**Axis servo motor for an industrial robot arm, with output pinion, holding brake and resolver**

**Who needs it**
- Plants that run their own robots and repair them in their own workshops. A failed axis motor stops a line.

**What it must fit**
- Arm: a flat face with four M8 threads on a 125 mm circle, round a 100 H7 bore. The motor body must end within 62 mm ahead of this face, where the gear space begins.
- Gear wheel: needs a ten-tooth pinion with normal module 1.25, 20° left-hand helix and profile shift +0.5. Its teeth lie 62 to 81 mm ahead of the face.
- Supplies: three-phase inverter, 240 V; brake supply, 24 V ±10 %, 1.2 A; measuring board for a single-speed resolver, 7 V at 10 kHz.
- Harness: a twelve-way power plug and a nine-pin D-sub.

**Targets**
- 3 N m rated, 9 N m peak, 3,000 rpm, 940 W, with no forced air.
- 1,500 N of tooth force at peak torque, in both directions of rotation.
- Holds the arm when power fails: 4.5 N m as new, never under 3 N m in service. The held shaft rocks 1° at most.
- 10,000 hours at rated torque and speed before overhaul.
- At most 6.5 kg.
- At most 165 mm behind the mounting face, inside a 135 mm square, leads apart.

**Surroundings**
- 5 to 45 °C, workshop dust and oil mist. Gear oil stands against the front and must not enter the motor or leak out of the joint.

**Service**
- Comes off the arm with four screws.
- Resolver zero can be set without opening the motor.
- Brake and bearings can be changed in a plant workshop.

**Volume and maker**
- 1,200 a year.
- A motor builder with its own machine shop, which cannot grind gear flanks.

---

**What the pinion does to everything behind it**

I start at the teeth. Ten teeth of module 1.25 at 20° give a pitch radius of 6.65 mm, so 9 N m makes 9 / 0.00665 = 1,350 N of tangential force. The helix adds 1,350 × tan 20° = 490 N of thrust, which changes sign with the torque. With the separating force the total is about 1,500 N. It acts 71.5 mm ahead of the mounting face, so the front bearing has to sit as far forward as the seal allows.

**Where the brake goes**

The motor needs a stator, a brake, two bearings and a resolver in line. The brake pack takes 34 mm. Behind the stator it would bring the motor to about 180 mm behind the face, against a limit of 165. The arm's bore, however, offers 62 mm of depth at 100 mm across. I put the brake in there, and the motor ends 146 mm behind the face.

The nose around the brake could be cast in one with the housing. But the brake is 77 mm across and the stator's bore is 49, so the brake could never come out past the stator. The nose is therefore a casting of its own, and rotor, brake and front bearing leave with it. It also carries the 100 mm pilot, so pilot, front bearing and seal are centred in one piece and the pinion runs true to the arm's bore.

**Torque from a closed body**

With no airflow I want little heat in the rotor, which rules out an induction motor, and no brushes to service. That leaves permanent magnets. The rotor is 48 mm across and 50 long, in a stator of 86 outside with 0.5 mm of air. Rated torque asks for 3 / (0.024 × 0.00754) = 17 kPa of shear at the gap, which is modest; peak is three times that.

Eighteen slots and six poles give one slot per pole and phase, a simple lap winding. Such a motor cogs every 20°, so the magnets stand in four rings, each turned 5° from the last. They are samarium cobalt because the winding may reach 140 °C. With 168 turns a phase I estimate 0.82 N m per ampere and 148 V between lines at 3,000 rpm. That means 3.7 A rated and 11 A peak. At about 1.7 Ω hot, the peak takes 148 + √3 × 11 × 1.7 = 180 V, which leaves room under 240 V for 8.8 mH a phase. At rated torque the copper makes 3 × 3.7² × 1.7 = 70 W.

One hundred sheets a motor is 120,000 a year, so the laminations are stamped. The stack is shrunk into the housing with 0.09 mm of grip. Aluminium outgrows steel by about 0.0008 mm per degree on this diameter, so the grip is gone near 130 °C. Four M4 tie bolts from behind therefore clamp the stack on its shoulder: 4 × 2,750 N × 0.13 × 42 mm gives 60 N m against 9. The same bolts hold the nose.

**A pinion too small for a bore**

The tooth root is 11.4 mm across, so a bore with a key is out. Cutting the teeth on the shaft fails too. A 50 mm hob would run on some 12 mm behind the teeth, into the 18 mm seal track, and the seal lip runs under 5 mm behind the teeth. So the pinion has an 11 mm shank, below the root, which the hob clears, and is pressed into the shaft.

With 0.03 mm of grip, or about 175 MPa, the press alone should hold 0.12 × 175 × π × 11² × 13 / 2 = 52 N m, several times the peak torque. The brake also holds the arm through this joint, so I add a knurled tip that cuts its own splines, as a second path if the seat ever frets. A knurl swells the shaft, so a plain stem carries it back past the front bearing's seat. Behind the teeth the neck is 10.8 mm: 1,500 N × 11 mm / 124 mm³ gives about 130 MPa in case-hardened steel. The flanks stay as hobbed and hardened.

**Bearings and thrust**

A 6004 in the nose takes the thrust both ways. Its outer ring sits between a shimmed shoulder and the back of the brake body, its inner ring between a shaft shoulder and a circlip. A 6202 floats in the rear cover against a wave spring. The bearing centres are 143.5 mm apart and the pinion overhangs by 29.5, so at peak the front bearing carries 1,500 × 173 / 143.5 = 1,810 N and the rear 310 N. At rated torque the front bearing's equivalent load is about 715 N with the spring's push. With a 9.4 kN rating that gives (9,400 / 715)³ = 2,270 million turns, or about 12,600 hours.

**Holding the arm**

Six springs of 48 N press a lined disc between an armature and a fixed plate. At a friction of 0.35 this holds 290 × 0.35 × 2 × 0.027 = 5.5 N m. On glazed linings, at 0.23, it is 3.6 N m. The coil draws 23 W, or about 1 A. I estimate 645 N of pull across the new 0.2 mm gap and 325 N across 0.4 mm, hot and at 21.6 V. The worn margin over the springs is thin.

The disc slides on a 30-tooth hub whose coned end lets the disc find its teeth. Spline play gives 0.12 / 18.75 mm = 0.37° of rock and the armature's guides 0.15 / 34.25 mm = 0.25°, so 0.6° together.

**Castings, leads and oil**

Housing, nose and cover are A356 sand castings: the volume pays for patterns, and the seats are turned anyway. Shaft and brake body are turned, the flat steel brake pieces are laser cut, and the disc's spline is broached. Bearings, seal, resolver, magnets and plugs are bought.

An 18 mm lip seal closes the shaft, an O-ring in the flange closes the arm's face, and one on each spigot closes nose and cover. The brake's pair runs in a sleeve through a straight channel beside the stack. All power leads leave the cover through one grommet and are tied to a bracket inside. The resolver stands outside on the cover under three clamps, so its can turns to zero with the motor shut.

**Putting it together and taking it apart**

The warmed housing takes the stator. Pinion, rotor parts, hub and rear bearing go on the shaft, which is balanced. The brake, released by 24 V, is turned onto the hub in view; then come front bearing, circlip, shim and nose. This drive end enters from the front, and the tie bolts are tightened from behind. Cover, resolver and plugs follow.

For a brake repair, the resolver, the cover and the tie bolts come off, the brake's two leads are cut from their plug pins, untied and drawn out of their sleeve, and the drive end slides out. The front bearing must be pulled to free the brake, so I count bearing and seal as part of that job. The knurl has cut its splines in the shaft, so I treat pinion and rotor as one spare.

**Check against the brief**

- Arm, wheel, resolver supply and plugs: met. The nose ends at 60 mm and the teeth lie at 62 to 81.
- 9 N m peak and 3,000 rpm at 240 V: met if the inductance, still to be worked out, stays under 8.8 mH. Continuous 3 N m, and so 940 W, without forced air: not shown. Copper and hot brake coil make 86 W; the bare skin, 0.06 m² at 10 W/m²K, would warm by 140 K. How much the arm can draw off at 45 °C is to be asked of the buyer, then tested for temperature; if too little, the stack must grow into the 19 mm left behind the motor.
- 1,500 N on the teeth: met at the neck, at 130 MPa, or about 220 with its notch, against some 400 for case-hardened steel in rotating bending. The tooth roots see 1,350 / (19 × 1.25) × 4.3 = 245 MPa, against some 600. Noise and wear of the unground flanks are to be tested.
- Holding: 5.5 N m new, met by calculation. Linings that glaze to 0.21 would leave 3.2 N m against 3 once they are worn and each spring has lost about 1.6 N; springs 10 % weak would use up that margin. Bought springs can scatter that much, and the arm could fall on someone, so they are set hot and picked by load, 48 to 50 N each, and the linings are of a grade that keeps a friction of 0.23 when glazed. Glazed and worn, the brake is to be tested before release. The test must show this friction and a spring loss under 5 % in service, which together leave 6 × (48 × 0.95 − 1.6) × 0.23 × 2 × 0.027 = 3.3 N m. Rock: met, 0.6°.
- Release at 24 V −10 %: to be tested, above all when worn; this must settle at what gap thinner shims are due. Current: met, 26.4 V / 23.6 Ω = 1.12 A at 5 °C, if the coil is ordered at most 5 % low in resistance.
- 10,000 hours: not shown. The rating life of 12,600 leaves out shocks from the unground flanks; 20 % more tooth force brings it under 9,000. That force is to be measured, and a stronger front bearing fitted if it needs one. The bearings' grease, the seal and the linings are to be tested.
- Mass: met, about 5.6 kg.
- Size: met, 146 mm behind the face and 119.5 × 118 mm across.
- Oil: seals are provided at every path; leakage is to be tested.
- Dust and mist: the winding is closed off, but the resolver's back is open, with a 0.4 mm gap inside. To be tested; if either gets in, the can needs a cap.
- Service: met. The arm must be propped first, as its brake leaves with the motor. Four screws free the motor, the resolver is set from outside, and brake and bearings come out with a puller and hand tools. Refitting them takes a press, a 24 V supply and two new crimp pins.

One more weak spot: nobody should lift the motor by its leads. Somebody will, and it weighs 55 N. A lead bracket of 1 mm would start to bend at little more than a 20 N tug, so it is 2.5 mm thick, for 2.5² × 20 = 125 N. The tie's hold on the leads is to be pull-tested before release.

design.py (build123d, millimetres) builds the pieces and their assembly, and ends with product, the parts list, where each made piece names the folder of its shop programs. Its other words: bodies: what moves as one, the first standing still; joins: how the copies of a body hold; joints: a tree, each at 0 in the pose drawn; after: joints that move first; stops: copies that meet at the end of a range; springs: their two ends; cables: drawn only; order: each copy with the way it comes from, and how far; show: about six seconds of the product at work; stands: false if it is held, hung or bolted down; mounted: what a wall, door or bench holds; part_of: the larger machine; yearly: how many are made in a year; spec: the ratings, loads, sizes and flows of such a product; drives: what moves each axis; tolerances: datums, sizes and fits that matter, by piece. Part 1 of 3:

FILE: design.py
"""Axis motor of an industrial robot: six-pole permanent-magnet servo motor with pinion, holding brake and resolver.

Every piece is built with z along the shaft, toward the pinion, and y up. Stations (names ending in _Z) count from the mounting face.
"""

import functools
import math

from build123d import *


DRAFT = 1  # outside of the castings
CORE_DRAFT = 2
LEAD_IN = 0.5
CLEAR = {3: 3.4, 4: 4.5, 5: 5.5}  # clearance holes
PITCH = {3: 0.5, 4: 0.7, 5: 0.8}
SIX = [60 * k for k in range(6)]

# Flange: square, cut corners, four M8 on a 125 circle round a 100 h7 pilot
FLANGE = 118
FLANGE_FLAT = 85
FLANGE_T = 10.5  # at the parting line
FLANGE_EDGE_R = 2
AXIS_HEIGHT = FLANGE / 2
MOUNT_PCD, MOUNT_HOLE = 125, 9
MOUNT_ANGLES = [45, 135, 225, 315]
MOUNT_SPOT_D, MOUNT_SPOT_Z = 16, -8
MOUNT_RING, MOUNT_GROOVE = (105, 3), (3.8, 2.3)  # O-ring bore and cord, groove width and depth

# Housing
BODY_D = 99
BODY_BLEND_R = 4
JOINT_Z = -79
COLLAR_D, COLLAR_L, COLLAR_SLOPE = 106, 5.5, 5.5
PAD_W, PAD_TOP, PAD_FRONT_Z = 55, 53, -42
PAD_SIDE_ANGLE, PAD_FRONT_ANGLE = 8, 17
PAD_ROOT = 34
PAD_EDGE_R, PAD_BLEND_R = 1.5, 2
REGISTER_D, REGISTER_L, NOSE_SEAT_Z = 95, 6, -7  # recesses for the spigots of cover and nose
SHOULDER_D, UNDERCUT, UNDERCUT_L = 82, 0.4, 2.5  # the stack's stop
DOWEL_D, DOWEL_L, DOWEL_SUNK, DOWEL_DEPTH, DOWEL_PLAY = 3, 8, 5, 6, 0.4
DOWEL_AT, NOSE_DOWEL_AT, NOSE_DOWEL_DEPTH = (13, 49.5), (0, 43.8), 3.2  # they clock cover and nose

# Four M4 tie bolts at 2.2 N m run from behind the stack into blind threads of the nose, and clamp the stack on its stop.
# Their channels lie half in the housing and half in the stack, so that they also key it; a fifth takes the brake leads
BOLT_PCD, BOLT_L, BOLT_ANGLES, CHANNEL_W = 85, 80, [60, 120, 240, 300], CLEAR[4]
LEAD_ANGLE, LEAD_R = 180, 42.2
STACK_CLAMP_BORE, STACK_CLAMP_D, STACK_CLAMP_T, STACK_CLAMP_SPAN, STACK_CLAMP_EAR, STACK_CLAMP_HOLE = 78, 85.6, 2, 80, 7.6, 4.3
HEAD_POCKET_D, HEAD_POCKET_Z = 8, -66

# Nameplate
PLATE_W, PLATE_L, PLATE_T, PLATE_Z = 51, 24, 0.5, -55
RIVET_SPACING, RIVET_D, RIVET_L, RIVET_HEAD = 46, 2, 5, (3.7, 1.3)  # ISO 8746
RIVET_DEPTH = RIVET_L + 1

# Nose: the drive-end shield, closed toward the gear oil. A casting of its own, so that rotor and brake come out with it
PILOT_D, PILOT_Z, PILOT_BEVEL = 100, 10.5, 1.5
NOSE_D, NOSE_Z, NOSE_EDGE_R = 99, 60, 7
NOSE_WALL, NOSE_BORE, NOSE_RIM_Z, BOLT_SEAT_Z, BRAKE_SEAT_Z = 6, 78, -6.6, 1.5, 30
RIB_W, BOSS_D, POCKET_D, CAST_R = 14, 52, 73, 3
LEAD_WAY_D, LEAD_WAY_Z = 8, 22  # flute for the brake leads
SEAL, SEAL_Z = (18, 30, 7), 52
SEAL_STOP_D, SEAL_STOP_L, BEARING_RELIEF_D = 28.6, 1.5, 37

# Bearings: bore, outside, width, inner ring
FRONT_BEARING, FRONT_BEARING_Z = (20, 42, 12, 27), 36  # 6004, sealed, clearance C3, locked
REAR_BEARING, REAR_BEARING_Z = (15, 35, 11, 21.4), -107  # 6202, sealed, floating
BEARING_GRIP, SLIDE_FIT = 0.01, 0.02  # k5 on the shaft; mean play of the gauged pilots and sliding seats
BEARING_SHIM = (30, 41.9, 0.3)  # picked at assembly, so that the brake body nips the outer ring
BEARING_SHOULDER_Z = FRONT_BEARING_Z + FRONT_BEARING[2] + BEARING_SHIM[2]
WAVE_SPRING, WAVE_GAP, WAVE_PRELOAD = (28, 34.5, 0.4), 2, 0.3  # about 50 N

# Rear cover, from its joint face
COVER_D, COVER_L, COVER_EDGE_R = 99.5, 36, 2.5
CROWN_D, CROWN_ANGLE = 102, 44
COVER_COLLAR_L = 5
LUG_TOP, LUG_L, LUG_EDGE_R = 55, 11, 2
SCREW_PCD, SCREW_ANGLE, SCREW_L = 105, 25, 20  # four M5, measured from the upright
SCREW_ANGLES = [90 - SCREW_ANGLE, 90 + SCREW_ANGLE, 270 - SCREW_ANGLE, 270 + SCREW_ANGLE]
FLUTE_R, FLUTE_WALL_ANGLE = 6.2, 60
SCREW_SPOT_D, SCREW_SPOT, COVER_WASHER = 10.5, 1.6, (5.3, 10, 1)
COVER_WALL, FLOOR_PAD, COVER_ROOM_D = 6, 2.5, 85  # the cast floor is thicker by the pad
SPIGOT_L, SPIGOT_BORE = 5, 88  # it ends clear of the tie bolts' heads on the highest stack
SPIGOT_RING, SPIGOT_GROOVE, SPIGOT_GROOVE_Z = (92, 1.5), (2, 1.15), 1.8  # on cover and nose alike
COVER_BOSS_D, COVER_BOSS_Z, COVER_HOLE = 46, -94, 24
SEAT_D, SEAT_H, SEAT_LOBE_D, SEAT_RECESS = 55, 1.5, 10, 1  # for the resolver
GROMMET_PCD, GROMMET_ANGLE, GROMMET_HOLE, GROMMET_D, GROMMET_LIP = 72.5, 45, 12, 14, 1.5  # where the leads leave
EARTH_PCD, EARTH_ANGLE, EARTH_BOSS_D, EARTH_BOSS_H, EARTH_SPOT, EARTH_SCREW_L = 66, 340, 12, 6.5, 1.6, 8
ANCHOR_ANGLE, ANCHOR_W, ANCHOR_T, ANCHOR_H, ANCHOR_BEND_R, ANCHOR_SCREW_L = 69, 8, 2.5, 8.5, 1.5, 10  # the leads' bracket, on a boss like the earth's
ANCHOR_WAIST, ANCHOR_WAIST_L, ANCHOR_TIE_H = 6, 2.8, 5.5
COVER_END_Z = JOINT_Z - COVER_L
COVER_FLOOR_Z = COVER_END_Z + COVER_WALL

# Stator: 18 straight slots
STATOR_D, STATOR_BORE, STATOR_GRIP = 86, 49, 0.09
LAMINATION_T, LAMINATIONS = 0.5, 100
STACK_L = LAMINATION_T * LAMINATIONS  # pressed and welded to this height within one sheet's thickness; sheets are added or left out to suit
STACK_Z = -67
SLOTS = 18
SLOT_ANGLE = 360 / SLOTS
STACK_ANGLE = -SLOT_ANGLE / 2
TOOTH_W, SLOT_MOUTH, SLOT_LIP_R, SLOT_NECK_R, SLOT_BOTTOM_R, SLOT_CORNER_R = 4.2, 2, 25.2, 26, 36.5, 1.5
NOTCH_ANGLES = [a - STACK_ANGLE for a in SIX]  # the channels' inner halves, behind teeth
SEAM_W, SEAM_DEEP, SEAM_ANGLES = 3, 1, [a + SLOT_ANGLE for a in NOTCH_ANGLES]  # notches for the weld seams
LINER_PLAY, LINER_T, LINER_CUFF, WEDGE_T, WEDGE_LAP = 0.07, 0.25, 3, 0.3, 3

# Lap winding: 18 coils of 28 turns in two layers. Their copper fills just over half of the slots, arms and knuckles
POLES = 6
END_INNER_R, LAYER_R, END_OUTER_R, BARRIER_T = 25.7, 31.8, 37.8, 0.4
ARM_L, ARM_ANGLE, KNUCKLE_L, WRAP_GAP = 9, 17.5, 3, 0.5
END_L = LINER_CUFF + ARM_L + KNUCKLE_L
END_Z = STACK_Z - END_L
LEAD_KNUCKLES, STAR_KNUCKLES, THERMISTOR_KNUCKLES = [200, 240, 220], [320, 340, 360], [260, 280, 300]  # each row has one coil of each phase
THERMISTOR_D, THERMISTOR_T = 3.6, 2.5

# Rotor: its four rings of magnets are staggered over one slot against cogging
ROTOR_D, BAND_T, MAGNET_T, MAGNET_W, MAGNETS_IN_ROW, BOND = 48, 0.4, 4, 19, 4, 0.05
STAGGER = SLOT_ANGLE / MAGNETS_IN_ROW
SLEEVE_D = ROTOR_D - 2 * (BAND_T + MAGNET_T + BOND)
SLEEVE_BORE, SLEEVE_GRIP = 25, 0.03
BALANCE_BORE, BALANCE_D, BALANCE_T, BALANCE_EDGE = 24.97, 46, 5, 0.3  # two rings, drilled on the balancing machine to grade G2.5; those holes are left out
SLEEVE_SEAT_Z, COLLAR_Z = STACK_Z - BALANCE_T, STACK_Z + STACK_L + BALANCE_T
KEY_W, KEY_SUNK, KEYWAY_DEEP, SLEEVE_KEY_L, HUB_KEY_L = 5, 3, 2.3, 45, 12  # DIN 6885 A, smaller than usual for these seats, as the torque is low
HUB_KEY_ANGLE = 180  # opposite the sleeve's key, for balance

MODULE, PINION_TEETH, HELIX, PINION_SHIFT, BACKLASH = 1.25, 10, -20, 0.5, 0.08
PINION_D, PINION_Z, PINION_L = 16.2, 62, 19
SHANK_D, SHANK_L, SHANK_GRIP, SHANK_ROOM, SHANK_MOUTH = 11, 16, 0.03, 1.5, 13  # pressed into the shaft
NECK_D, NECK_R = 10.8, 1  # round, hardened relief: 1500 N on the teeth bend it with 130 MPa, about 220 with its notch
KNURL_D, KNURL_L, KNURL_BITE = 9, 8, 0.08  # the shank's straight-knurled tip cuts its own splines in the shaft
STEM_L, STEM_BORE = 14, 10  # a plain stem, free in its bore, carries the knurl past the front bearing's seat
PINION_SUNK = SHANK_L + STEM_L + KNURL_L

# Brake: spring-applied, 5.5 N m, released by 24 V. The back of its body keeps the front bearing
BRAKE_D, BRAKE_BORE, BRAKE_L, BRAKE_PCD, BRAKE_BACK_CHAMFER = 77, 30, 21, 68.5, 3
COIL_BORE, COIL_D, COIL_L, COIL_PLAY, POTTING_T = 45, 60, 17, 0.25, 1
BRAKE_GAP, ARMATURE_T, ARMATURE_BORE, ARMATURE_RECESS = 0.2, 4.7, 33, (41, 1.8)
FIXED_PLATE_D, FIXED_PLATE_T, FIXED_PLATE_BORE = 76.8, 2.7, 47
DISC_D, DISC_T, LINING_BORE, LINING_T = 59, 2, 49, 1.5  # the rear lining turns inside the three gap shims
GUIDE_D, GUIDE_BORE, GUIDE_PLAY, HEAD_NOTCH_W = 6.5, 4.2, 0.15, 9
GAP_SHIM = (4.1, 8, 0.5)  # picked at assembly, to set the gap to 0.2 to 0.25
GUIDE_L = BRAKE_GAP + ARMATURE_T + DISC_T + 2 * LINING_T - GAP_SHIM[2]
SPRING_D, SPRING_WIRE, SPRING_COILS, SPRING_L, SPRING_FREE, SPRING_POCKET = 6.2, 1, 9, 15, 21, 6.5
BRAKE_SCREW_L, PLATE_SCREW_L = 30, 20
LEAD_SLOT_W, LEAD_SLOT_DEPTH, BRAKE_LEAD_DEPTH, COIL_GROMMET_L = 4, 6, 3.5, 8  # open to the pole face, so that the coil goes in with its leads on
MOUNTING_ANGLES, GUIDE_ANGLES, SPRING_ANGLES = SIX[::2], [a + 15 for a in SIX[1::2]], [a + 30 for a in SIX]
HUB_TEETH, HUB_BORE, HUB_L, HUB_LAND, SPLINE_PLAY = 30, 24, 15, 0.6, 0.02
HUB_CONE_D, HUB_CONE_L = 32.5, 2  # it runs to below the teeth's roots, and finds the disc wherever that lies between the guide sleeves
HUB_D = MODULE * (HUB_TEETH + 2)
BRAKE_SEAT_D = BRAKE_D + 0.1
POLE_Z = FRONT_BEARING_Z - BRAKE_L
ARMATURE_Z = POLE_Z - BRAKE_GAP - ARMATURE_T
DISC_Z = ARMATURE_Z - LINING_T - DISC_T
FIXED_PLATE_Z = POLE_Z - GUIDE_L - GAP_SHIM[2] - FIXED_PLATE_T
HUB_Z = DISC_Z + DISC_T + HUB_LAND + HUB_CONE_L - HUB_L

# Resolver: size 21, 12.7 bore, servo mount
CAN_D, CAN_L, CAN_RIM_D, CAN_RIM_T = 49, 25, 52.4, 2
CAN_GROOVE_D, CAN_GROOVE_W, CAN_BAND_D, CAN_BAND_L = 48, 2, 50.5, 7
RESOLVER_BORE, RESOLVER_ROTOR_D, RESOLVER_ROTOR_L, RESOLVER_GAP = 12.7, 30, 24, 0.4
RESOLVER_Z = COVER_END_Z - SEAT_H + SEAT_RECESS
CAN_LEAD_Z, CAN_LEAD_ANGLE, CAN_LEAD_HOLE, CAN_LEAD_DEPTH, CAN_GROMMET_LIP = -133, 246, 4.6, 4, (5.6, 1.2)
CLAMP_PCD, CLAMP_ANGLES, CLAMP_D, CLAMP_T, CLAMP_HEEL, CLAMP_SCREW_L = 58, [80, 200, 320], 9, 1.8, 2, 8
SPACER_BORE, SPACER_D, SPACER_L, SPACER_EDGE = RESOLVER_BORE + 0.05, 18, REAR_BEARING_Z - RESOLVER_Z, 0.3
TAIL_WASHER_D, TAIL_WASHER_T, TAIL_SCREW_L = 17, 4, 16  # the screw's head just stands out behind the can

SHAFT_END_D, SHAFT_END_L, SHAFT_RAMP = 15, 1, 2.6
SHAFT_COLLAR_D, SHAFT_REAR_D, CENTRE_D = 28, 19, 6.5
CLIP_T, CLIP_GROOVE_W, CLIP_LAND = 1.2, 1.3, 1.7  # DIN 471
CLIP_GROOVES, CLIP_BACKS, CLIP_LUGS = {20: 19, 24: 22.9}, {20: 2.6, 24: 3}, {20: 4, 24: 4.4}
RELIEF_W, RELIEF = 2, 0.25  # grinding reliefs
HUB_WAY_D = 23.8  # eased ahead of the hub's seat, so that the hub passes over the pinion's knurl
TAIL_Z = RESOLVER_Z - RESOLVER_ROTOR_L + 0.5

# Depths of the blind threads
SCREW_THREAD, BOLT_THREAD, BRAKE_THREAD, PLATE_THREAD, CLAMP_THREAD, EARTH_THREAD, TAIL_THREAD = 11, 11.5, 10.5, 9, 6, 8, 13

# Leads and plugs
PHASE_WIRE, STAR_WIRE, SIGNAL_WIRE, RESOLVER_WIRE = 1.7, 1.3, 1.1, 0.8
WIRE_BEND = 3.2  # in diameters
POWER_SLEEVE, SIGNAL_SLEEVE, RESOLVER_SLEEVE, BRAKE_SLEEVE = (4.2, 5), (2.8, 3.6), (2.8, 3.5), (2.4, 3)  # bore, outside
SLEEVES = [(-1.8, POWER_SLEEVE), (2.6, SIGNAL_SLEEVE)]  # each beside the grommet's middle
TIE_W, TIE_T, TIE_SQUEEZE = 2.5, 0.6, 0.2
TERMINAL_T, TERMINAL_L, BARREL_HEIGHT, EARTH_WASHER = 0.8, 9, 1.8, (4.3, 8, 0.8)
PLUG_PITCH, PLUG_W, PLUG_H, PLUG_L, PLUG_SKIRT_L, PLUG_SKIRT_T, PLUG_CAVITY = 5.08, 16, 21, 21, 31, 2.2, (3.8, 7)
DSUB_FLANGE, DSUB_HOLES, DSUB_SHELL, DSUB_PITCH = (30.8, 12.5, 0.8), 25, (17.8, 9.2, 6), (2.77, 2.84)  # shell size E
DSUB_BACK, DSUB_BODY_L, DSUB_CAVITY = (19.2, 10.8, 4), 10, 5
DSUB_EYELET, DSUB_DIMPLE, DSUB_DIMPLE_PITCH = (4.8, 0.5), (2, 0.25), 4
CONTACT_D, CONTACT_BARREL, DSUB_PIN, DSUB_BARREL = 1.6, (2.8, 4), 1, (1.7, 3)


def tan(angle):
    return math.tan(math.radians(angle))


def polar(radius, angle):
    return radius * math.cos(math.radians(angle)), radius * math.sin(math.radians(angle))


def on_circle(pcd, angles, z=0):
    return [(*polar(pcd / 2, a), z) for a in angles]


def half_section(corners):
    """The section of a round piece, for revolve. Corners are (diameter, z) or (diameter, z, corner radius)."""
    with BuildSketch(Plane.XZ) as section:
        with BuildLine():
            Polyline(*[(c[0] / 2, c[1]) for c in corners], close=True)
        make_face()
        for d, z, radius in [c for c in corners if len(c) == 3]:
            fillet(section.vertices().sort_by_distance((d / 2, z, 0))[0], radius)
    return section.sketch


def ring_section(bore, outside, length, edge=0.0):
    """A plain ring on z = 0, its four edges broken by edge."""
    if not edge:
        return half_section([(bore, 0), (outside, 0), (outside, length), (bore, length)])
    e = 2 * edge
    return half_section([(bore + e, 0), (outside - e, 0), (outside, edge), (outside, length - edge), (outside - e, length), (bore + e, length), (bore, length - edge), (bore, edge)])


def drilled_hole(d, depth, way=-1):
    """The room of a blind hole from z = 0, with the drill's 118 degree point."""
    with BuildPart() as hole:
        revolve(half_section([(0, 0), (d, 0), (d, way * depth), (0, way * (depth + d / 2 / tan(59)))]), Axis.Z)
    return hole.part


def drill_depth(size, thread):
    return thread + 3 * PITCH[size]


def tapped_hole(size, thread, way=-1):
    """The room of a blind tapped hole: the thread at its major diameter, and the core hole under it."""
    core, depth = size - PITCH[size], drill_depth(size, thread)
    with BuildPart() as hole:
        revolve(half_section([(0, 0), (size, 0), (size, way * thread), (core, way * thread), (core, way * depth), (0, way * (depth + core / 2 / tan(59)))]), Axis.Z)
    return hole.part


def groove_diameters(ring, groove):
    """Inner and outer diameter of the face groove for an O-ring, which hugs its inner wall."""
    inner = ring[0] + 0.2
    return inner, inner + 2 * groove[0]


def tooth_points(teeth, helix, thinning, root, tip, count=5, shift=0):
    """One flank of a 20 degree involute tooth about +x, from root to tip radius, as (radius, half angle)."""
    pitch = MODULE * teeth / 2 / math.cos(math.radians(helix))
    pressure = math.atan(tan(20) / math.cos(math.radians(helix)))
    base = pitch * math.cos(pressure)
    involute = lambda a: math.tan(a) - a
    half = lambda r: math.degrees((math.pi / 2 + 2 * shift * tan(20)) / teeth - thinning / 2 / pitch + involute(pressure) - involute(math.acos(min(base / r, 1))))
    start = max(base, root)
    return [(r, half(r)) for r in (start + (tip - start) * (k / (count - 1)) ** 1.5 for k in range(count))]


def gear_outline(teeth, helix, root_fillet, shift=0):
    """The transverse section of a hobbed wheel, with a tooth gap on +x."""
    pitch = MODULE * teeth / 2 / math.cos(math.radians(helix))
    root, tip, step = pitch + (shift - 1.25) * MODULE, pitch + (shift + 1) * MODULE, 360 / teeth
    flank = tooth_points(teeth, helix, BACKLASH, root + root_fillet, tip, shift=shift)
    foot = (root + root_fillet, flank[0][1])
    flank = [foot, *flank] if flank[0][0] > foot[0] + 0.01 else flank
    with BuildSketch() as outline:
        with BuildLine():
            for k in range(teeth):
                middle = (k + 0.5) * step
                rising, falling = ([polar(r, middle + side * a) for r, a in flank] for side in (-1, 1))
                Spline(*rising)
                ThreePointArc(rising[-1], polar(tip, middle), falling[-1])
                Spline(*falling[::-1])
                ThreePointArc(falling[0], polar(root, middle + step / 2), polar(foot[0], middle + step - foot[1]))
        make_face()
    return outline.sketch


def keyway_sketch(bore):
    """A hub's keyway on +x."""
    with BuildSketch() as keyway:
        Rectangle(bore / 2 + KEYWAY_DEEP, KEY_W, align=(Align.MIN, Align.CENTER))
    return keyway.sketch


# ---------------------------------------------------------------- castings


def pad_outline(height, top, front_z, rear_z, corner):
    """A level cut through a pad, at that height above the axis."""
    width, front = PAD_W + 2 * (top - height) * tan(PAD_SIDE_ANGLE), front_z + (top - height) * tan(PAD_FRONT_ANGLE)
    with BuildSketch(Plane.XZ.offset(-height)) as outline:
        with Locations((0, (front + rear_z) / 2)):
            RectangleRounded(width, front - rear_z, corner)
    return outline.sketch


def flange_cut(height, front):
    """A level cut through the flange, which is drafted from the axis's level."""
    width, back = FLANGE + (FLANGE_FLAT - 2 * abs(height)) * tan(DRAFT), abs(height) * tan(DRAFT) - FLANGE_T
    with BuildSketch(Plane.XZ.offset(-height)) as cut:
        with Locations((0, (front + back) / 2)):
            Rectangle(width, front - back)
        fillet(cut.vertices().group_by(Axis.Y)[0], FLANGE_EDGE_R)
    return cut.sketch


@functools.cache
def housing_skin(front=0, rear=JOINT_Z):
    """The outside of the housing between two stations. It parts level with the axis, and the pads are drawn up and down."""
    half, collar = FLANGE / 2, JOINT_Z + COLLAR_L
    with BuildPart() as flange:
        loft([flange_cut(h, front) for h in (-half, 0, half)], ruled=True)
        top = flange.faces().filter_by(Axis.Y)
        fillet([f.edges().sort_by(Axis.Z)[0] for f in top], FLANGE_EDGE_R - 0.2)
        with BuildSketch(Plane.XY.offset(front)):
            across_corners = (FLANGE + FLANGE_FLAT) / math.sqrt(2)
            Rectangle(across_corners, across_corners, rotation=45)
        extrude(amount=-front - FLANGE_T, mode=Mode.INTERSECT)
    with BuildPart() as pad:
        loft([pad_outline(h, PAD_TOP, PAD_FRONT_Z, rear - 10, PAD_BLEND_R) for h in (PAD_ROOT, PAD_TOP)], ruled=True)
        fillet(pad.faces().sort_by(Axis.Y)[-1].edges(), PAD_EDGE_R)
    with BuildPart() as skin:
        blend = BODY_D + 2.5 * BODY_BLEND_R
        revolve(half_section([(0, front), (blend, front), (blend, 1.2 - FLANGE_T), (BODY_D, -FLANGE_T, BODY_BLEND_R), (BODY_D, collar + COLLAR_SLOPE, BODY_BLEND_R),
                              (COLLAR_D, collar, PAD_EDGE_R), (COLLAR_D, rear - 5), (0, rear - 5)]), Axis.Z)
        add([pad.part, pad.part.rotate(Axis.Z, 180)])
        fillet(skin.edges(Select.NEW).filter_by(lambda e: e.bounding_box().max.Z > rear - 4), PAD_BLEND_R)
        split(bisect_by=Plane.XY.offset(rear))
        add(flange.part)
    return skin.part


def face_groove_section(ring, groove, z):
    inner, outer = groove_diameters(ring, groove)
    return half_section([(inner, z), (outer, z), (outer, z - groove[1]), (inner, z - groove[1])])


@functools.cache
def make_housing():
    c = 2 * LEAD_IN
    register, stop = JOINT_Z + REGISTER_L, STACK_Z + STACK_L
    with BuildPart() as housing:
        add(housing_skin())
        revolve(half_section([(0, 0), (REGISTER_D + c, 0), (REGISTER_D, -1.2), (REGISTER_D, NOSE_SEAT_Z), (SHOULDER_D + c, NOSE_SEAT_Z), (SHOULDER_D, NOSE_SEAT_Z - LEAD_IN),
                              (SHOULDER_D, stop), (STATOR_D + 2 * UNDERCUT, stop), (STATOR_D + 2 * UNDERCUT, stop - UNDERCUT_L + 1),
                              (STATOR_D, stop - UNDERCUT_L), (STATOR_D, register + LEAD_IN), (STATOR_D + c, register), (REGISTER_D, register),
                              (REGISTER_D, JOINT_Z + 1.2), (REGISTER_D + c, JOINT_Z), (0, JOINT_Z)]), Axis.Z, mode=Mode.SUBTRACT)
        revolve(face_groove_section(MOUNT_RING, MOUNT_GROOVE, 0), Axis.Z, mode=Mode.SUBTRACT)
        with BuildSketch():
            with Locations(*on_circle(MOUNT_PCD, MOUNT_ANGLES)):
                Circle(MOUNT_HOLE / 2)
        extrude(amount=-FLANGE_T - 1, mode=Mode.SUBTRACT)
        with BuildSketch(Plane.XY.offset(MOUNT_SPOT_Z)):
            with Locations(*on_circle(MOUNT_PCD, MOUNT_ANGLES)):
                Circle(MOUNT_SPOT_D / 2)
        extrude(amount=-5, mode=Mode.SUBTRACT)
        with BuildSketch():
            for angle in [*BOLT_ANGLES, LEAD_ANGLE]:
                SlotCenterPoint(polar(BOLT_PCD / 2 - CHANNEL_W, angle), polar(BOLT_PCD / 2, angle), CHANNEL_W)
        extrude(amount=JOINT_Z, mode=Mode.SUBTRACT)
        with BuildSketch(Plane.XY.offset(JOINT_Z)):
            with Locations(*on_circle(BOLT_PCD, BOLT_ANGLES)):
                Circle(HEAD_POCKET_D / 2)
        extrude(amount=HEAD_POCKET_Z - JOINT_Z, mode=Mode.SUBTRACT)
        with Locations(*on_circle(SCREW_PCD, SCREW_ANGLES, JOINT_Z)):
            add(tapped_hole(5, SCREW_THREAD, 1), mode=Mode.SUBTRACT)
        with Locations((*DOWEL_AT, JOINT_Z)):
            add(drilled_hole(DOWEL_D, DOWEL_DEPTH, 1), mode=Mode.SUBTRACT)
        with Locations((*NOSE_DOWEL_AT, NOSE_SEAT_Z)):
            add(drilled_hole(DOWEL_D, DOWEL_DEPTH), mode=Mode.SUBTRACT)
        with Locations(*[Location((side * RIVET_SPACING / 2, PAD_TOP, PLATE_Z), (-90, 0, 0)) for side in (-1, 1)]):
            add(drilled_hole(RIVET_D, RIVET_DEPTH), mode=Mode.SUBTRACT)
    return housing.part


def spigot_corners(length, way):
    """Corners of the spigot of cover or nose, from its root at z = 0 to its end."""
    spigot, root, groove_end = REGISTER_D - 2 * SLIDE_FIT, REGISTER_D - 2 * SPIGOT_GROOVE[1], SPIGOT_GROOVE_Z + SPIGOT_GROOVE[0]
    corners = [(spigot, 0), (spigot, SPIGOT_GROOVE_Z), (root, SPIGOT_GROOVE_Z), (root, groove_end), (spigot, groove_end), (spigot, length - LEAD_IN), (spigot - 2 * LEAD_IN, length)]
    return [(d, way * z) for d, z in corners]


def nose_outside():
    """Corners of the nose's cast face, from the pilot's bevel forward."""
    start = PILOT_Z + PILOT_BEVEL
    return [(NOSE_D, start), (NOSE_D - 2 * (NOSE_Z - start) * tan(DRAFT), NOSE_Z, NOSE_EDGE_R)]


def nose_inside():
    """Corners of the nose's bores, from its rim to the seal's stop."""
    c, bearing, stop = 2 * LEAD_IN, FRONT_BEARING[1], SEAL_Z - SEAL_STOP_L
    return [(SHOULDER_D + 0.6, NOSE_RIM_Z), (SHOULDER_D, NOSE_RIM_Z + 0.3), (SHOULDER_D, BOLT_SEAT_Z), (NOSE_BORE + 0.6, BOLT_SEAT_Z), (NOSE_BORE, BOLT_SEAT_Z + 0.3),
            (NOSE_BORE, BRAKE_SEAT_Z - 1), (BRAKE_SEAT_D, BRAKE_SEAT_Z), (BRAKE_SEAT_D, FRONT_BEARING_Z), (bearing + c, FRONT_BEARING_Z), (bearing, FRONT_BEARING_Z + LEAD_IN),
            (bearing, BEARING_SHOULDER_Z), (BEARING_RELIEF_D, BEARING_SHOULDER_Z), (BEARING_RELIEF_D, stop), (SEAL_STOP_D, stop), (SEAL_STOP_D, SEAL_Z)]


@functools.cache
def nose_pocket():
    """The room between two of the three ribs, on +x, reaching back past the ribs' ends."""
    start, floor = FRONT_BEARING_Z - 4, NOSE_Z - NOSE_WALL
    with BuildPart() as pocket:
        with BuildSketch(Plane.XY.offset(start)):
            Circle(POCKET_D / 2)
            Circle(BOSS_D / 2 - 1, mode=Mode.SUBTRACT)
            apex = RIB_W / 2 / math.sin(math.radians(60))
            Polygon((apex, 0), (apex + POCKET_D, -POCKET_D * tan(60)), (apex + POCKET_D, POCKET_D * tan(60)), align=None, mode=Mode.INTERSECT)
            fillet(vertices().filter_by(lambda v: abs(v.Y) > 1), CAST_R + 1.5)
        extrude(amount=floor - start, taper=CORE_DRAFT)
        fillet(pocket.faces().sort_by(Axis.Z)[-1].edges(), CAST_R)
    return pocket.part


@functools.cache
def make_nose():
    pilot = PILOT_D - SLIDE_FIT
    with BuildPart() as nose:
        revolve(half_section([*spigot_corners(-NOSE_RIM_Z, -1)[::-1], (pilot, 0), (pilot, PILOT_Z), *nose_outside(),
                              (SEAL[1] + 2 * LEAD_IN, NOSE_Z), (SEAL[1], NOSE_Z - 1.5), (SEAL[1], SEAL_Z), *nose_inside()[::-1]]), Axis.Z)
        with PolarLocations(0, len(MOUNTING_ANGLES), 60):
            add(nose_pocket(), mode=Mode.SUBTRACT)
        with BuildSketch(Plane.XY.offset(NOSE_RIM_Z)):
            with Locations(*on_circle(BOLT_PCD, BOLT_ANGLES)):
                Circle(CHANNEL_W / 2)
        extrude(amount=BOLT_SEAT_Z - NOSE_RIM_Z, mode=Mode.SUBTRACT)
        with Locations(*on_circle(BOLT_PCD, BOLT_ANGLES, BOLT_SEAT_Z)):
            add(tapped_hole(4, BOLT_THREAD, 1), mode=Mode.SUBTRACT)
        with BuildSketch(Plane.XY.offset(NOSE_RIM_Z)):
            with Locations(*on_circle(BOLT_PCD + CHANNEL_W - LEAD_WAY_D, [LEAD_ANGLE])):
                Circle(LEAD_WAY_D / 2)
        extrude(amount=LEAD_WAY_Z - NOSE_RIM_Z, mode=Mode.SUBTRACT)
        with Locations((*NOSE_DOWEL_AT, NOSE_RIM_Z)):
            add(drilled_hole(DOWEL_D + DOWEL_PLAY, NOSE_DOWEL_DEPTH, 1), mode=Mode.SUBTRACT)
        with Locations(*on_circle(BRAKE_PCD, MOUNTING_ANGLES, FRONT_BEARING_Z)):
            add(tapped_hole(4, BRAKE_THREAD, 1), mode=Mode.SUBTRACT)
    return nose.part


def flute_outline(z):
    """The flute that clears a cover screw, above +x; it opens with the draft."""
    radius = FLUTE_R + (-z - LUG_L) * tan(DRAFT)
    centre = Vector(*polar(SCREW_PCD / 2, SCREW_ANGLES[0]))
    wall, ledge = centre + Vector(*polar(radius, 270 - FLUTE_WALL_ANGLE)), centre + Vector(*polar(radius, 290))
    with BuildSketch(Plane.XY.offset(z)) as outline:
        with BuildLine():
            RadiusArc(wall, ledge, -radius)
            Polyline(ledge, ledge + Vector(*polar(10, 20)), wall + Vector(*polar(14, 180 - FLUTE_WALL_ANGLE)), wall)
        make_face()
    return outline.sketch


def lug_outline(z):
    """One of the cover's two lugs, seen along the shaft."""
    shrink = -z * tan(DRAFT)
    top, foot = PAD_W / 2 - shrink, PAD_W / 2 - shrink + (LUG_TOP - PAD_ROOT) * tan(PAD_SIDE_ANGLE)
    with BuildSketch(Plane.XY.offset(z)) as outline:
        Polygon((-foot, PAD_ROOT), (foot, PAD_ROOT), (top, LUG_TOP - shrink), (-top, LUG_TOP - shrink), align=None)
        fillet(outline.vertices().group_by(Axis.Y)[-1], LUG_EDGE_R + 0.5)
    return outline.sketch


def seat_outline(z, grow):
    """The raised seat of the resolver, with a lobe for each clamp."""
    with BuildSketch(Plane.XY.offset(z)) as outline:
        Circle(SEAT_D / 2 + grow)
        with Locations(*on_circle(CLAMP_PCD, CLAMP_ANGLES)):
            Circle(SEAT_LOBE_D / 2 + grow)
    return outline.sketch


@functools.cache
def cover_skin():
    """The outside of the rear cover, from its joint face at z = 0; it is drawn along the shaft."""
    taper = lambda d, length: d - 2 * length * tan(DRAFT)
    slope_end, barrel = -LUG_L + 0.5, COVER_L - LUG_L
    with BuildPart() as lug:
        loft([lug_outline(0), lug_outline(-LUG_L)], ruled=True)
        fillet(lug.faces().sort_by(Axis.Z)[0].edges().filter_by(lambda e: e.center().Y > PAD_ROOT + 1), LUG_EDGE_R)
    with BuildPart() as flute:
        loft([flute_outline(-LUG_L + 2), flute_outline(-COVER_L - 1)], ruled=True)
    with BuildPart() as crown:
        revolve(half_section([(COVER_ROOM_D, -LUG_L + 2), (CROWN_D, -LUG_L + 2), (taper(CROWN_D, barrel), -COVER_L, COVER_EDGE_R), (COVER_ROOM_D, -COVER_L)]), Axis.Z, CROWN_ANGLE)
    with BuildPart() as skin:
        revolve(half_section([(0, 0), (COLLAR_D, 0), (taper(COLLAR_D, COVER_COLLAR_L), -COVER_COLLAR_L, PAD_EDGE_R), (COVER_D, slope_end, CAST_R),
                              (taper(COVER_D, barrel), -COVER_L, COVER_EDGE_R), (0, -COVER_L)]), Axis.Z)
        with PolarLocations(0, 2, 90 - CROWN_ANGLE / 2):
            add(crown.part)
        with PolarLocations(0, 2):
            add([flute.part, flute.part.mirror(Plane.YZ)], mode=Mode.SUBTRACT)
            add(lug.part)
        loft([seat_outline(-COVER_L, SEAT_H), seat_outline(-COVER_L - SEAT_H, 0)], ruled=True)
    return skin.part


@functools.cache
def cover_room(mouth=0, boss_stock=0):
    """The cast hollow of the rear cover, from z = mouth to its floor, round the bearing boss and the bosses of earth screw and lead anchor."""
    floor, boss = COVER_FLOOR_Z + FLOOR_PAD - JOINT_Z, COVER_BOSS_Z - JOINT_Z + boss_stock
    wall = lambda z: COVER_ROOM_D + 2 * z * tan(CORE_DRAFT)
    hub = lambda z: COVER_BOSS_D + 2 * (COVER_BOSS_Z - JOINT_Z - z) * tan(CORE_DRAFT)
    with BuildPart() as room:
        revolve(half_section([(0, mouth), (wall(mouth), mouth), (wall(floor), floor, CAST_R), (hub(floor), floor, CAST_R), (hub(boss), boss), (0, boss)]), Axis.Z)
        for angle in (EARTH_ANGLE, ANCHOR_ANGLE):
            with BuildSketch(Plane.XY.offset(floor - 1)):
                with Locations(polar(EARTH_PCD / 2, angle)):
                    Rectangle(26, EARTH_BOSS_D, rotation=angle)
            extrude(amount=EARTH_BOSS_H + EARTH_SPOT - FLOOR_PAD + 1, taper=3, mode=Mode.SUBTRACT)
    return room.part


@functools.cache
def make_cover():
    c = 2 * LEAD_IN
    boss, floor = COVER_BOSS_Z - JOINT_Z, COVER_FLOOR_Z - JOINT_Z
    seat, recess = REAR_BEARING[1] + SLIDE_FIT, RESOLVER_Z - JOINT_Z
    with BuildPart() as cover:
        add(cover_skin())
        add(cover_room(), mode=Mode.SUBTRACT)
        revolve(half_section([(SPIGOT_BORE, 0), *spigot_corners(SPIGOT_L, 1), (SPIGOT_BORE, SPIGOT_L)]), Axis.Z)
        revolve(half_section([(0, boss), (seat + c, boss), (seat, boss - LEAD_IN), (seat, floor), (COVER_HOLE, floor), (COVER_HOLE, recess), (CAN_RIM_D + SLIDE_FIT, recess),
                              (CAN_RIM_D + SLIDE_FIT, recess - SEAT_RECESS), (0, recess - SEAT_RECESS)]), Axis.Z, mode=Mode.SUBTRACT)
        with BuildSketch():
            with Locations(*on_circle(SCREW_PCD, SCREW_ANGLES)):
                Circle(CLEAR[5] / 2)
        extrude(amount=-LUG_L, mode=Mode.SUBTRACT)
        with BuildSketch(Plane.XY.offset(SCREW_SPOT - LUG_L)):
            with Locations(*on_circle(SCREW_PCD, SCREW_ANGLES)):
                Circle(SCREW_SPOT_D / 2)
        extrude(amount=-3, mode=Mode.SUBTRACT)
        with BuildSketch(Plane.XY.offset(-COVER_L - SEAT_H)):
            with Locations(polar(GROMMET_PCD / 2, GROMMET_ANGLE)):
                Circle(GROMMET_HOLE / 2)
        extrude(amount=COVER_WALL + SEAT_H, mode=Mode.SUBTRACT)
        with BuildSketch(Plane.XY.offset(floor)):
            with Locations(polar(GROMMET_PCD / 2, GROMMET_ANGLE)):
                Circle(GROMMET_D / 2)
        extrude(amount=-floor, mode=Mode.SUBTRACT)
        with BuildSketch(Plane.XY.offset(floor + EARTH_BOSS_H)):
            with Locations(*on_circle(EARTH_PCD, [EARTH_ANGLE, ANCHOR_ANGLE])):
                Circle(GROMMET_D / 2)
        extrude(amount=EARTH_SPOT, mode=Mode.SUBTRACT)
        with Locations(*on_circle(CLAMP_PCD, CLAMP_ANGLES, -COVER_L - SEAT_H)):
            add(tapped_hole(3, CLAMP_THREAD, 1), mode=Mode.SUBTRACT)
        with Locations(*on_circle(EARTH_PCD, [EARTH_ANGLE, ANCHOR_ANGLE], floor + EARTH_BOSS_H)):
            add(tapped_hole(4, EARTH_THREAD), mode=Mode.SUBTRACT)
        with Locations(DOWEL_AT):
            add(drilled_hole(DOWEL_D + DOWEL_PLAY, DOWEL_SUNK), mode=Mode.SUBTRACT)
    return cover.part


def sleeves_from_anchor():
    """The grommet's middle, seen from the anchor's screw: outward, and along the screws' circle."""
    x, y = polar(GROMMET_PCD / 2, GROMMET_ANGLE - ANCHOR_ANGLE)
    return x - EARTH_PCD / 2, y


def anchor_face():
    """Where the anchor's upright meets the power sleeve."""
    return sleeves_from_anchor()[1] + POWER_SLEEVE[1] / 2


def make_lead_anchor():
    """A bracket on z = 0, its screw at the origin. A tie in the waist of its upright binds the leads to it."""
    face, outer = anchor_face(), ANCHOR_BEND_R + ANCHOR_T
    with BuildPart() as anchor:
        with BuildSketch(Plane.YZ):
            Polygon((face, 0), (0, 0), (0, ANCHOR_T), (face + ANCHOR_T, ANCHOR_T), (face + ANCHOR_T, ANCHOR_H), (face, ANCHOR_H), align=None)
            fillet(vertices().sort_by_distance((face, 0, 0))[0], outer)
            fillet(vertices().sort_by_distance((face + ANCHOR_T, ANCHOR_T, 0))[0], ANCHOR_BEND_R)
        extrude(amount=ANCHOR_W / 2, both=True)
        with BuildSketch():
            Circle(ANCHOR_W / 2)
        extrude(amount=ANCHOR_T)
        Hole(CLEAR[4] / 2)
        with Locations(*[(side * ANCHOR_W / 2, face, ANCHOR_TIE_H) for side in (-1, 1)]):
            Box(ANCHOR_W - ANCHOR_WAIST, 4 * ANCHOR_T, ANCHOR_WAIST_L, mode=Mode.SUBTRACT)
    return anchor.part


def make_nameplate():
    with BuildPart() as plate:
        with BuildSketch():
            RectangleRounded(PLATE_W, PLATE_L, 1)
            with GridLocations(RIVET_SPACING, 0, 2, 1):
                Circle((RIVET_D + 0.3) / 2, mode=Mode.SUBTRACT)
        extrude(amount=PLATE_T)
    return plate.part


# ---------------------------------------------------------------- rotor


def shank_corners(shank):
    """Corners of the pinion from its knurled tip to the start of its press seat."""
    knurl, tip = KNURL_D + KNURL_BITE, -PINION_SUNK
    return [(knurl - 1, tip), (knurl, tip + 1), (knurl, -SHANK_L), (SHANK_D - 0.5, -SHANK_L), (shank, 1 - SHANK_L)]


@functools.cache
def make_pinion():
    lead = math.pi * MODULE * PINION_TEETH / math.sin(math.radians(HELIX))
    shank, c = SHANK_D + SHANK_GRIP, 2 * LEAD_IN
    with BuildPart() as pinion:
        add(Solid.extrude_linear_with_rotation(gear_outline(PINION_TEETH, HELIX, 0.5, PINION_SHIFT).face(), (0, 0, 0), (0, 0, PINION_L + NECK_R), 360 * (PINION_L + NECK_R) / lead)
            .moved(Location((0, 0, -NECK_R), (0, 0, -360 * NECK_R / lead))))
        with BuildSketch(Plane.XY.offset(-NECK_R)):
            Circle(SHANK_MOUTH / 2)
        extrude(amount=-PINION_SUNK)
        revolve(half_section([(0, -PINION_SUNK), *shank_corners(shank), (shank, -2 * NECK_R), (NECK_D, -1.5 * NECK_R), (NECK_D, 0, NECK_R), (PINION_D - c, 0), (PINION_D, LEAD_IN),
                              (PINION_D, PINION_L - LEAD_IN), (PINION_D - c, PINION_L), (0, PINION_L)]), Axis.Z, mode=Mode.INTERSECT)
    return pinion.part


def relief(seat, size, shoulder, way):
    """Corners of the grinding relief between a seat and its shoulder; way is the side on which the seat lies."""
    root, start = size - 2 * RELIEF, shoulder + way * RELIEF_W
    return [(seat, start), (root, start), (root, shoulder)]


def shaft_front():
    """Corners of the shaft from its front end to the collar: seal track, front bearing, brake hub."""
    bore, _, width, _ = FRONT_BEARING
    seat, hub = bore + BEARING_GRIP, HUB_BORE - SLIDE_FIT
    clip, hub_clip = FRONT_BEARING_Z + width, HUB_Z + HUB_L
    step, hub_step = (z + CLIP_GROOVE_W + CLIP_LAND for z in (clip, hub_clip))
    groove = lambda d, size, z: [(d, z + CLIP_GROOVE_W), (CLIP_GROOVES[size], z + CLIP_GROOVE_W), (CLIP_GROOVES[size], z), (d, z)]
    return [(SHAFT_END_D - 0.6, PINION_Z), (SHAFT_END_D, PINION_Z - 0.3), (SHAFT_END_D, PINION_Z - SHAFT_END_L), (SEAL[0], PINION_Z - SHAFT_END_L - SHAFT_RAMP),
            (SEAL[0], step + 1), (seat, step), *groove(seat, bore, clip), *relief(seat, bore, FRONT_BEARING_Z, 1),
            (HUB_WAY_D - 0.6, FRONT_BEARING_Z), (HUB_WAY_D, FRONT_BEARING_Z - 0.3), (HUB_WAY_D, hub_step + LEAD_IN), (hub, hub_step),
            *groove(hub, HUB_BORE, hub_clip), *relief(hub, HUB_BORE, HUB_Z, 1), (SHAFT_COLLAR_D, HUB_Z)]


def shaft_rear():
    """Corners of the shaft from its tail to the collar: resolver, rear bearing, sleeve and balance rings."""
    bore, _, width, _ = REAR_BEARING
    tail, seat, sleeve, shoulder = RESOLVER_BORE - SLIDE_FIT, bore + BEARING_GRIP, SLEEVE_BORE + SLEEVE_GRIP, REAR_BEARING_Z + width
    start = REAR_BEARING_Z + 0.5
    return [(tail - 1, TAIL_Z), (tail, TAIL_Z + LEAD_IN), *relief(tail, RESOLVER_BORE, start, -1), (bore - 1, start), (seat, start + LEAD_IN),
            *relief(seat, bore, shoulder, -1), (SHAFT_REAR_D, shoulder),
            (SHAFT_REAR_D, SLEEVE_SEAT_Z - 1.5), (sleeve - 1, SLEEVE_SEAT_Z - 1.5), (sleeve, SLEEVE_SEAT_Z), *relief(sleeve, SLEEVE_BORE, COLLAR_Z, -1), (SHAFT_COLLAR_D, COLLAR_Z)]


KEY_SEATS = [(HUB_BORE, HUB_Z + HUB_L / 2, HUB_KEY_L, HUB_KEY_ANGLE), (SLEEVE_BORE, STACK_Z + STACK_L / 2, SLEEVE_KEY_L, 0)]  # shaft size, middle, length, side


def key_outline(length, height):
    """A round-ended key along z, seen from +x."""
    with BuildSketch(Plane.YZ.offset(height)) as outline:
        SlotOverall(length, KEY_W, rotation=90)
    return outline.sketch


@functools.cache
def make_shaft():
    with BuildPart() as shaft:
        revolve(half_section([(0, PINION_Z), *shaft_front(), *shaft_rear()[::-1], (0, TAIL_Z)]), Axis.Z)
        with Locations((0, 0, PINION_Z)):
            add([drilled_hole(SHANK_D, SHANK_L + LEAD_IN), drilled_hole(STEM_BORE, SHANK_L + STEM_L + LEAD_IN), drilled_hole(KNURL_D, PINION_SUNK + SHANK_ROOM)], mode=Mode.SUBTRACT)
        with Locations((0, 0, TAIL_Z)):
            add(tapped_hole(5, TAIL_THREAD, 1), mode=Mode.SUBTRACT)
        for d, z, way in ((SHANK_MOUTH, PINION_Z, -1), (CENTRE_D, TAIL_Z, 1)):  # 60 degree centres
            revolve(half_section([(0, z), (d, z), (0, z + way * d / 2 / tan(30))]), Axis.Z, mode=Mode.SUBTRACT)
        for d, middle, length, angle in KEY_SEATS:
            extrude(key_outline(length, d / 2 - KEY_SUNK).moved(Location((0, 0, middle), (0, 0, angle))), amount=KEY_W, mode=Mode.SUBTRACT)
    return shaft.part


def make_rotor_sleeve():
    with BuildPart() as sleeve:
        revolve(ring_section(SLEEVE_BORE, SLEEVE_D, STACK_L, LEAD_IN), Axis.Z)
        extrude(keyway_sketch(SLEEVE_BORE), amount=STACK_L, mode=Mode.SUBTRACT)
    return sleeve.part


def make_balance_ring():
    with BuildPart() as ring:
        revolve(ring_section(BALANCE_BORE, BALANCE_D, BALANCE_T, BALANCE_EDGE), Axis.Z)
    return ring.part


def make_magnet():
    with BuildPart() as magnet:
        with BuildSketch():
            Circle(ROTOR_D / 2 - BAND_T)
            Circle(SLEEVE_D / 2 + BOND, mode=Mode.SUBTRACT)
            Rectangle(ROTOR_D, MAGNET_W, align=(Align.MIN, Align.CENTER), mode=Mode.INTERSECT)
        extrude(amount=STACK_L / MAGNETS_IN_ROW - 2 * BOND)
    return magnet.part


def make_key(length):
    with BuildPart() as key:
        extrude(key_outline(length, 0), amount=KEY_W)
    return key.part


def make_resolver_spacer():
    with BuildPart() as spacer:
        revolve(ring_section(SPACER_BORE, SPACER_D, SPACER_L, SPACER_EDGE), Axis.Z)
    return spacer.part


def make_tail_washer():
    return make_ring(CLEAR[5], TAIL_WASHER_D, TAIL_WASHER_T)


def make_resolver_clamp():
    """A servo cleat: its heel (+x) stands on the seat, its toe on the resolver's rim."""
    step = CAN_RIM_T - SEAT_RECESS
    with BuildPart() as clamp:
        revolve(ring_section(CLEAR[3], CLAMP_D, CLAMP_T + step), Axis.Z)
        with BuildSketch(Plane.XY.offset(CLAMP_T)):
            with Locations((CLAMP_HEEL, 0)):
                Rectangle(CLAMP_D, 2 * CLAMP_D, align=(Align.MAX, Align.CENTER))
        extrude(amount=step, mode=Mode.SUBTRACT)
    return clamp.part


# ---------------------------------------------------------------- stator


def slot_half_width(x, inset=0):
    """The slots lie between parallel-sided teeth."""
    return x * tan(SLOT_ANGLE / 2) - (TOOTH_W / 2 + inset) / math.cos(math.radians(SLOT_ANGLE / 2))


def slot_corners():
    """One slot, on +x, from inside the bore: (x, y) or (x, y, corner radius)."""
    side = [(STATOR_BORE / 2 - 1, SLOT_MOUTH / 2), (SLOT_LIP_R, SLOT_MOUTH / 2), (SLOT_NECK_R, slot_half_width(SLOT_NECK_R)), (SLOT_BOTTOM_R, slot_half_width(SLOT_BOTTOM_R), SLOT_CORNER_R)]
    return [(c[0], -c[1], *c[2:]) for c in side] + side[::-1]


@functools.cache
def make_lamination():
    with BuildSketch() as slot:
        Polygon(*[c[:2] for c in slot_corners()], align=None)
        fillet(slot.vertices().group_by(Axis.X)[-1], SLOT_CORNER_R)
    with BuildPart() as lamination:
        with BuildSketch():
            Circle((STATOR_D + STATOR_GRIP) / 2)
            Circle(STATOR_BORE / 2, mode=Mode.SUBTRACT)
            with PolarLocations(0, SLOTS):
                add(slot.sketch, mode=Mode.SUBTRACT)
            with PolarLocations((BOLT_PCD + CHANNEL_W) / 2, len(NOTCH_ANGLES), NOTCH_ANGLES[0]):
                SlotCenterToCenter(CHANNEL_W, CHANNEL_W, mode=Mode.SUBTRACT)
            with Locations(*on_circle(STATOR_D - 2 * SEAM_DEEP + SEAM_W, SEAM_ANGLES)):
                Circle(SEAM_W / 2, mode=Mode.SUBTRACT)
        extrude(amount=LAMINATION_T)
    return lamination.part


def sector(inner, outer, span):
    """Part of a ring, about +x."""
    with BuildSketch() as outline:
        Circle(outer)
        Circle(inner, mode=Mode.SUBTRACT)
        Polygon((0, 0), polar(2 * outer, -span / 2), polar(2 * outer, span / 2), align=None, mode=Mode.INTERSECT)
    return outline.sketch


def make_stack_clamp():
    """Lies on the stack's rear face, under the heads of two tie bolts; its middle is on +y."""
    with BuildPart() as clamp:
        with BuildSketch():
            add(sector(STACK_CLAMP_BORE / 2, STACK_CLAMP_D / 2, STACK_CLAMP_SPAN), rotation=90)
            with Locations(*on_circle(BOLT_PCD, BOLT_ANGLES[:2])):
                Circle(STACK_CLAMP_EAR / 2)
                Circle(STACK_CLAMP_HOLE / 2, mode=Mode.SUBTRACT)
            Circle(STACK_CLAMP_BORE / 2, mode=Mode.SUBTRACT)
        extrude(amount=STACK_CLAMP_T)
    return clamp.part


def slot_room(inset, start, end=None):
    """What is left of a slot inside a lining of that thickness, from one radius to another or to the slot's bottom."""
    with BuildSketch() as room:
        outer = end or SLOT_BOTTOM_R - inset
        Polygon(*[(x, side * slot_half_width(x, inset)) for x, side in ((start, -1), (outer, -1), (outer, 1), (start, 1))], align=None)
        if not end:
            fillet(room.vertices().group_by(Axis.X)[-1], SLOT_CORNER_R - inset)
    return room.sketch


def wedge_outline():
    """A creased cap, whose legs lap inside the liner."""
    inset, back = LINER_PLAY + LINER_T, SLOT_NECK_R + WEDGE_T
    with BuildSketch() as outline:
        add(slot_room(inset, SLOT_NECK_R, back + WEDGE_LAP))
        add(slot_room(inset + WEDGE_T, back), mode=Mode.SUBTRACT)
    return outline.sketch

@functools.cache
def make_slot_liner():
    with BuildPart() as liner:
        with BuildSketch(Plane.XY.offset(-LINER_CUFF)):
            add(slot_room(LINER_PLAY, SLOT_NECK_R))
            add(slot_room(LINER_PLAY + LINER_T, SLOT_LIP_R), mode=Mode.SUBTRACT)
        extrude(amount=STACK_L + 2 * LINER_CUFF)
    return liner.part


@functools.cache
def make_slot_wedge():
    with BuildPart() as wedge:
        with BuildSketch(Plane.XY.offset(-LINER_CUFF)):
            add(wedge_outline())
        extrude(amount=STACK_L + 2 * LINER_CUFF)
    return wedge.part


@functools.cache
def coil_end():
    """One end of a coil, from z = 0 up: an arm out of the inner layer of the slot on +x, a knuckle, and an arm into the outer layer of the slot one pole on."""
    span = 360 / POLES
    inner, outer = sector(END_INNER_R, LAYER_R - BARRIER_T / 2, ARM_ANGLE), sector(LAYER_R + BARRIER_T / 2, END_OUTER_R, ARM_ANGLE).rotate(Axis.Z, span)
    with BuildPart() as end:
        for arm, way in ((inner, 1), (outer, -1)):
            loft([Location((0, 0, ARM_L * k / 4), (0, 0, way * span / 2 * k / 4)) * arm for k in range(5)])
        knuckle = half_section([(2 * END_INNER_R, ARM_L), (2 * END_OUTER_R, ARM_L), (2 * END_OUTER_R, ARM_L + KNUCKLE_L, 1), (2 * END_INNER_R, ARM_L + KNUCKLE_L, 1)])
        revolve(knuckle.rotate(Axis.Z, (span - ARM_ANGLE) / 2), Axis.Z, ARM_ANGLE)
    return end.part


@functools.cache
def make_phase():
    """Six coils of 28 turns in series, each spanning one pole; two of them share each slot."""
    front = coil_end().moved(Location((0, 0, STACK_L + LINER_CUFF)))
    with BuildPart() as winding:
        with BuildSketch(Plane.XY.offset(-LINER_CUFF)):
            with PolarLocations(0, POLES):
                add(slot_room(LINER_PLAY + LINER_T, SLOT_NECK_R + WEDGE_T))
                add(wedge_outline(), mode=Mode.SUBTRACT)
        extrude(amount=STACK_L + 2 * LINER_CUFF)
        with PolarLocations(0, POLES):
            add([front, front.mirror(Plane.XY.offset(STACK_L / 2))])
    return winding.part


def make_phase_barrier():
    """Lies between the two layers of arms."""
    return make_ring(2 * LAYER_R - BARRIER_T, 2 * LAYER_R + BARRIER_T, ARM_L)


def make_end_wrap():
    """Keeps the coil ends from the tie bolts, the castings and the brake leads."""
    return make_ring(2 * END_OUTER_R, 2 * (END_OUTER_R + BARRIER_T), END_L - WRAP_GAP)


def make_end_insulator():
    """Keeps the front coil ends from the brake's screws."""
    return make_ring(2 * END_INNER_R, 2 * (END_OUTER_R + BARRIER_T), BARRIER_T)


# ---------------------------------------------------------------- brake


def notched_ring(bore, outside, notches):
    """A plate with open notches (angles, width) on the brake's screw circle."""
    with BuildSketch() as plate:
        Circle(outside / 2)
        Circle(bore / 2, mode=Mode.SUBTRACT)
        for angles, width in notches:
            with PolarLocations((BRAKE_PCD + width) / 2, len(angles), angles[0]):
                SlotCenterToCenter(width, width, mode=Mode.SUBTRACT)
    return plate.sketch


@functools.cache
def make_brake_body():
    """The magnet pot; its pole face is z = 0."""
    with BuildPart() as pot:
        revolve(ring_section(BRAKE_BORE, BRAKE_D, BRAKE_L, LEAD_IN), Axis.Z)
        revolve(half_section([(BRAKE_BORE, BRAKE_L), (BRAKE_BORE, BRAKE_L - BRAKE_BACK_CHAMFER), (BRAKE_BORE + 2 * BRAKE_BACK_CHAMFER, BRAKE_L)]), Axis.Z, mode=Mode.SUBTRACT)
        revolve(ring_section(COIL_BORE, COIL_D, COIL_L), Axis.Z, mode=Mode.SUBTRACT)
        with BuildSketch():
            with Locations(*on_circle(BRAKE_PCD, SPRING_ANGLES)):
                Circle(SPRING_POCKET / 2)
        extrude(amount=SPRING_L - BRAKE_GAP, mode=Mode.SUBTRACT)
        with Locations(*on_circle(BRAKE_PCD, MOUNTING_ANGLES)):
            Hole(CLEAR[4] / 2)
        with Locations(*on_circle(BRAKE_PCD, GUIDE_ANGLES)):
            add(tapped_hole(4, PLATE_THREAD, 1), mode=Mode.SUBTRACT)
        with BuildSketch():
            with Locations(*on_circle(BRAKE_PCD, [LEAD_ANGLE])):
                Rectangle(BRAKE_D - COIL_D, LEAD_SLOT_W, rotation=LEAD_ANGLE)
        extrude(amount=LEAD_SLOT_DEPTH, mode=Mode.SUBTRACT)
    return pot.part


def armature_outline(guide_notch):
    return notched_ring(ARMATURE_BORE, BRAKE_D, [(GUIDE_ANGLES, guide_notch), (MOUNTING_ANGLES, HEAD_NOTCH_W)])


def make_armature():
    """Its recess clears the hub's cone."""
    with BuildPart() as armature:
        extrude(armature_outline(GUIDE_D + GUIDE_PLAY), amount=ARMATURE_T)
        with BuildSketch():
            Circle(ARMATURE_RECESS[0] / 2)
        extrude(amount=ARMATURE_RECESS[1], mode=Mode.SUBTRACT)
    return armature.part


def fixed_plate_outline():
    return notched_ring(FIXED_PLATE_BORE, FIXED_PLATE_D, [(MOUNTING_ANGLES, HEAD_NOTCH_W)])


def make_fixed_plate():
    with BuildPart() as plate:
        extrude(fixed_plate_outline(), amount=FIXED_PLATE_T)
        with Locations(*on_circle(BRAKE_PCD, GUIDE_ANGLES)):
            Hole(CLEAR[4] / 2)
    return plate.part


def make_guide_sleeve():
    with BuildPart() as sleeve:
        revolve(ring_section(GUIDE_BORE, GUIDE_D, GUIDE_L), Axis.Z)
    return sleeve.part


def spline_corners():
    """The broached inner spline of the brake disc, which slides on the hub's teeth."""
    pitch, step = MODULE * HUB_TEETH / 2, 360 / HUB_TEETH
    flank = tooth_points(HUB_TEETH, 0, -2 * SPLINE_PLAY, pitch - 0.9 * MODULE, pitch + 1.2 * MODULE, 4)
    return [polar(r, (k + 0.5) * step + side * a) for k in range(HUB_TEETH) for side in (-1, 1) for r, a in flank[::-side]]


@functools.cache
def make_brake_disc():
    with BuildPart() as disc:
        with BuildSketch():
            Circle(DISC_D / 2)
            Polygon(*spline_corners(), align=None, mode=Mode.SUBTRACT)
        extrude(amount=DISC_T)
    return disc.part


def make_lining():
    return make_ring(LINING_BORE, DISC_D, LINING_T)


@functools.cache
def make_brake_hub():
    with BuildPart() as hub:
        extrude(gear_outline(HUB_TEETH, 0, 0.35), amount=HUB_L)
        revolve(half_section([(0, 0), (HUB_BORE + 1, 0), (HUB_BORE, LEAD_IN), (HUB_BORE, HUB_L), (0, HUB_L)]), Axis.Z, mode=Mode.SUBTRACT)
        slope = (HUB_D - HUB_CONE_D) / HUB_CONE_L
        revolve(half_section([(HUB_CONE_D - slope / 2, HUB_L + 0.5), (HUB_D + slope / 2, HUB_L + 0.5), (HUB_D + slope / 2, HUB_L - HUB_CONE_L - 0.5)]), Axis.Z, mode=Mode.SUBTRACT)
        extrude(keyway_sketch(HUB_BORE), amount=HUB_L, mode=Mode.SUBTRACT)
    return hub.part


def make_brake_spring():
    return make_ring(SPRING_D - 2 * SPRING_WIRE, SPRING_D, SPRING_L)


# ---------------------------------------------------------------- bought parts


@functools.cache
def make_ring(bore, outside, length, edge=0.0):
    with BuildPart() as ring:
        revolve(ring_section(bore, outside, length, edge), Axis.Z)
    return ring.part


def make_inner_ring(bearing):
    return make_ring(bearing[0], bearing[3], bearing[2])


def make_outer_ring(bearing):
    return make_ring(bearing[3] + 0.6, bearing[1], bearing[2], 0.3)
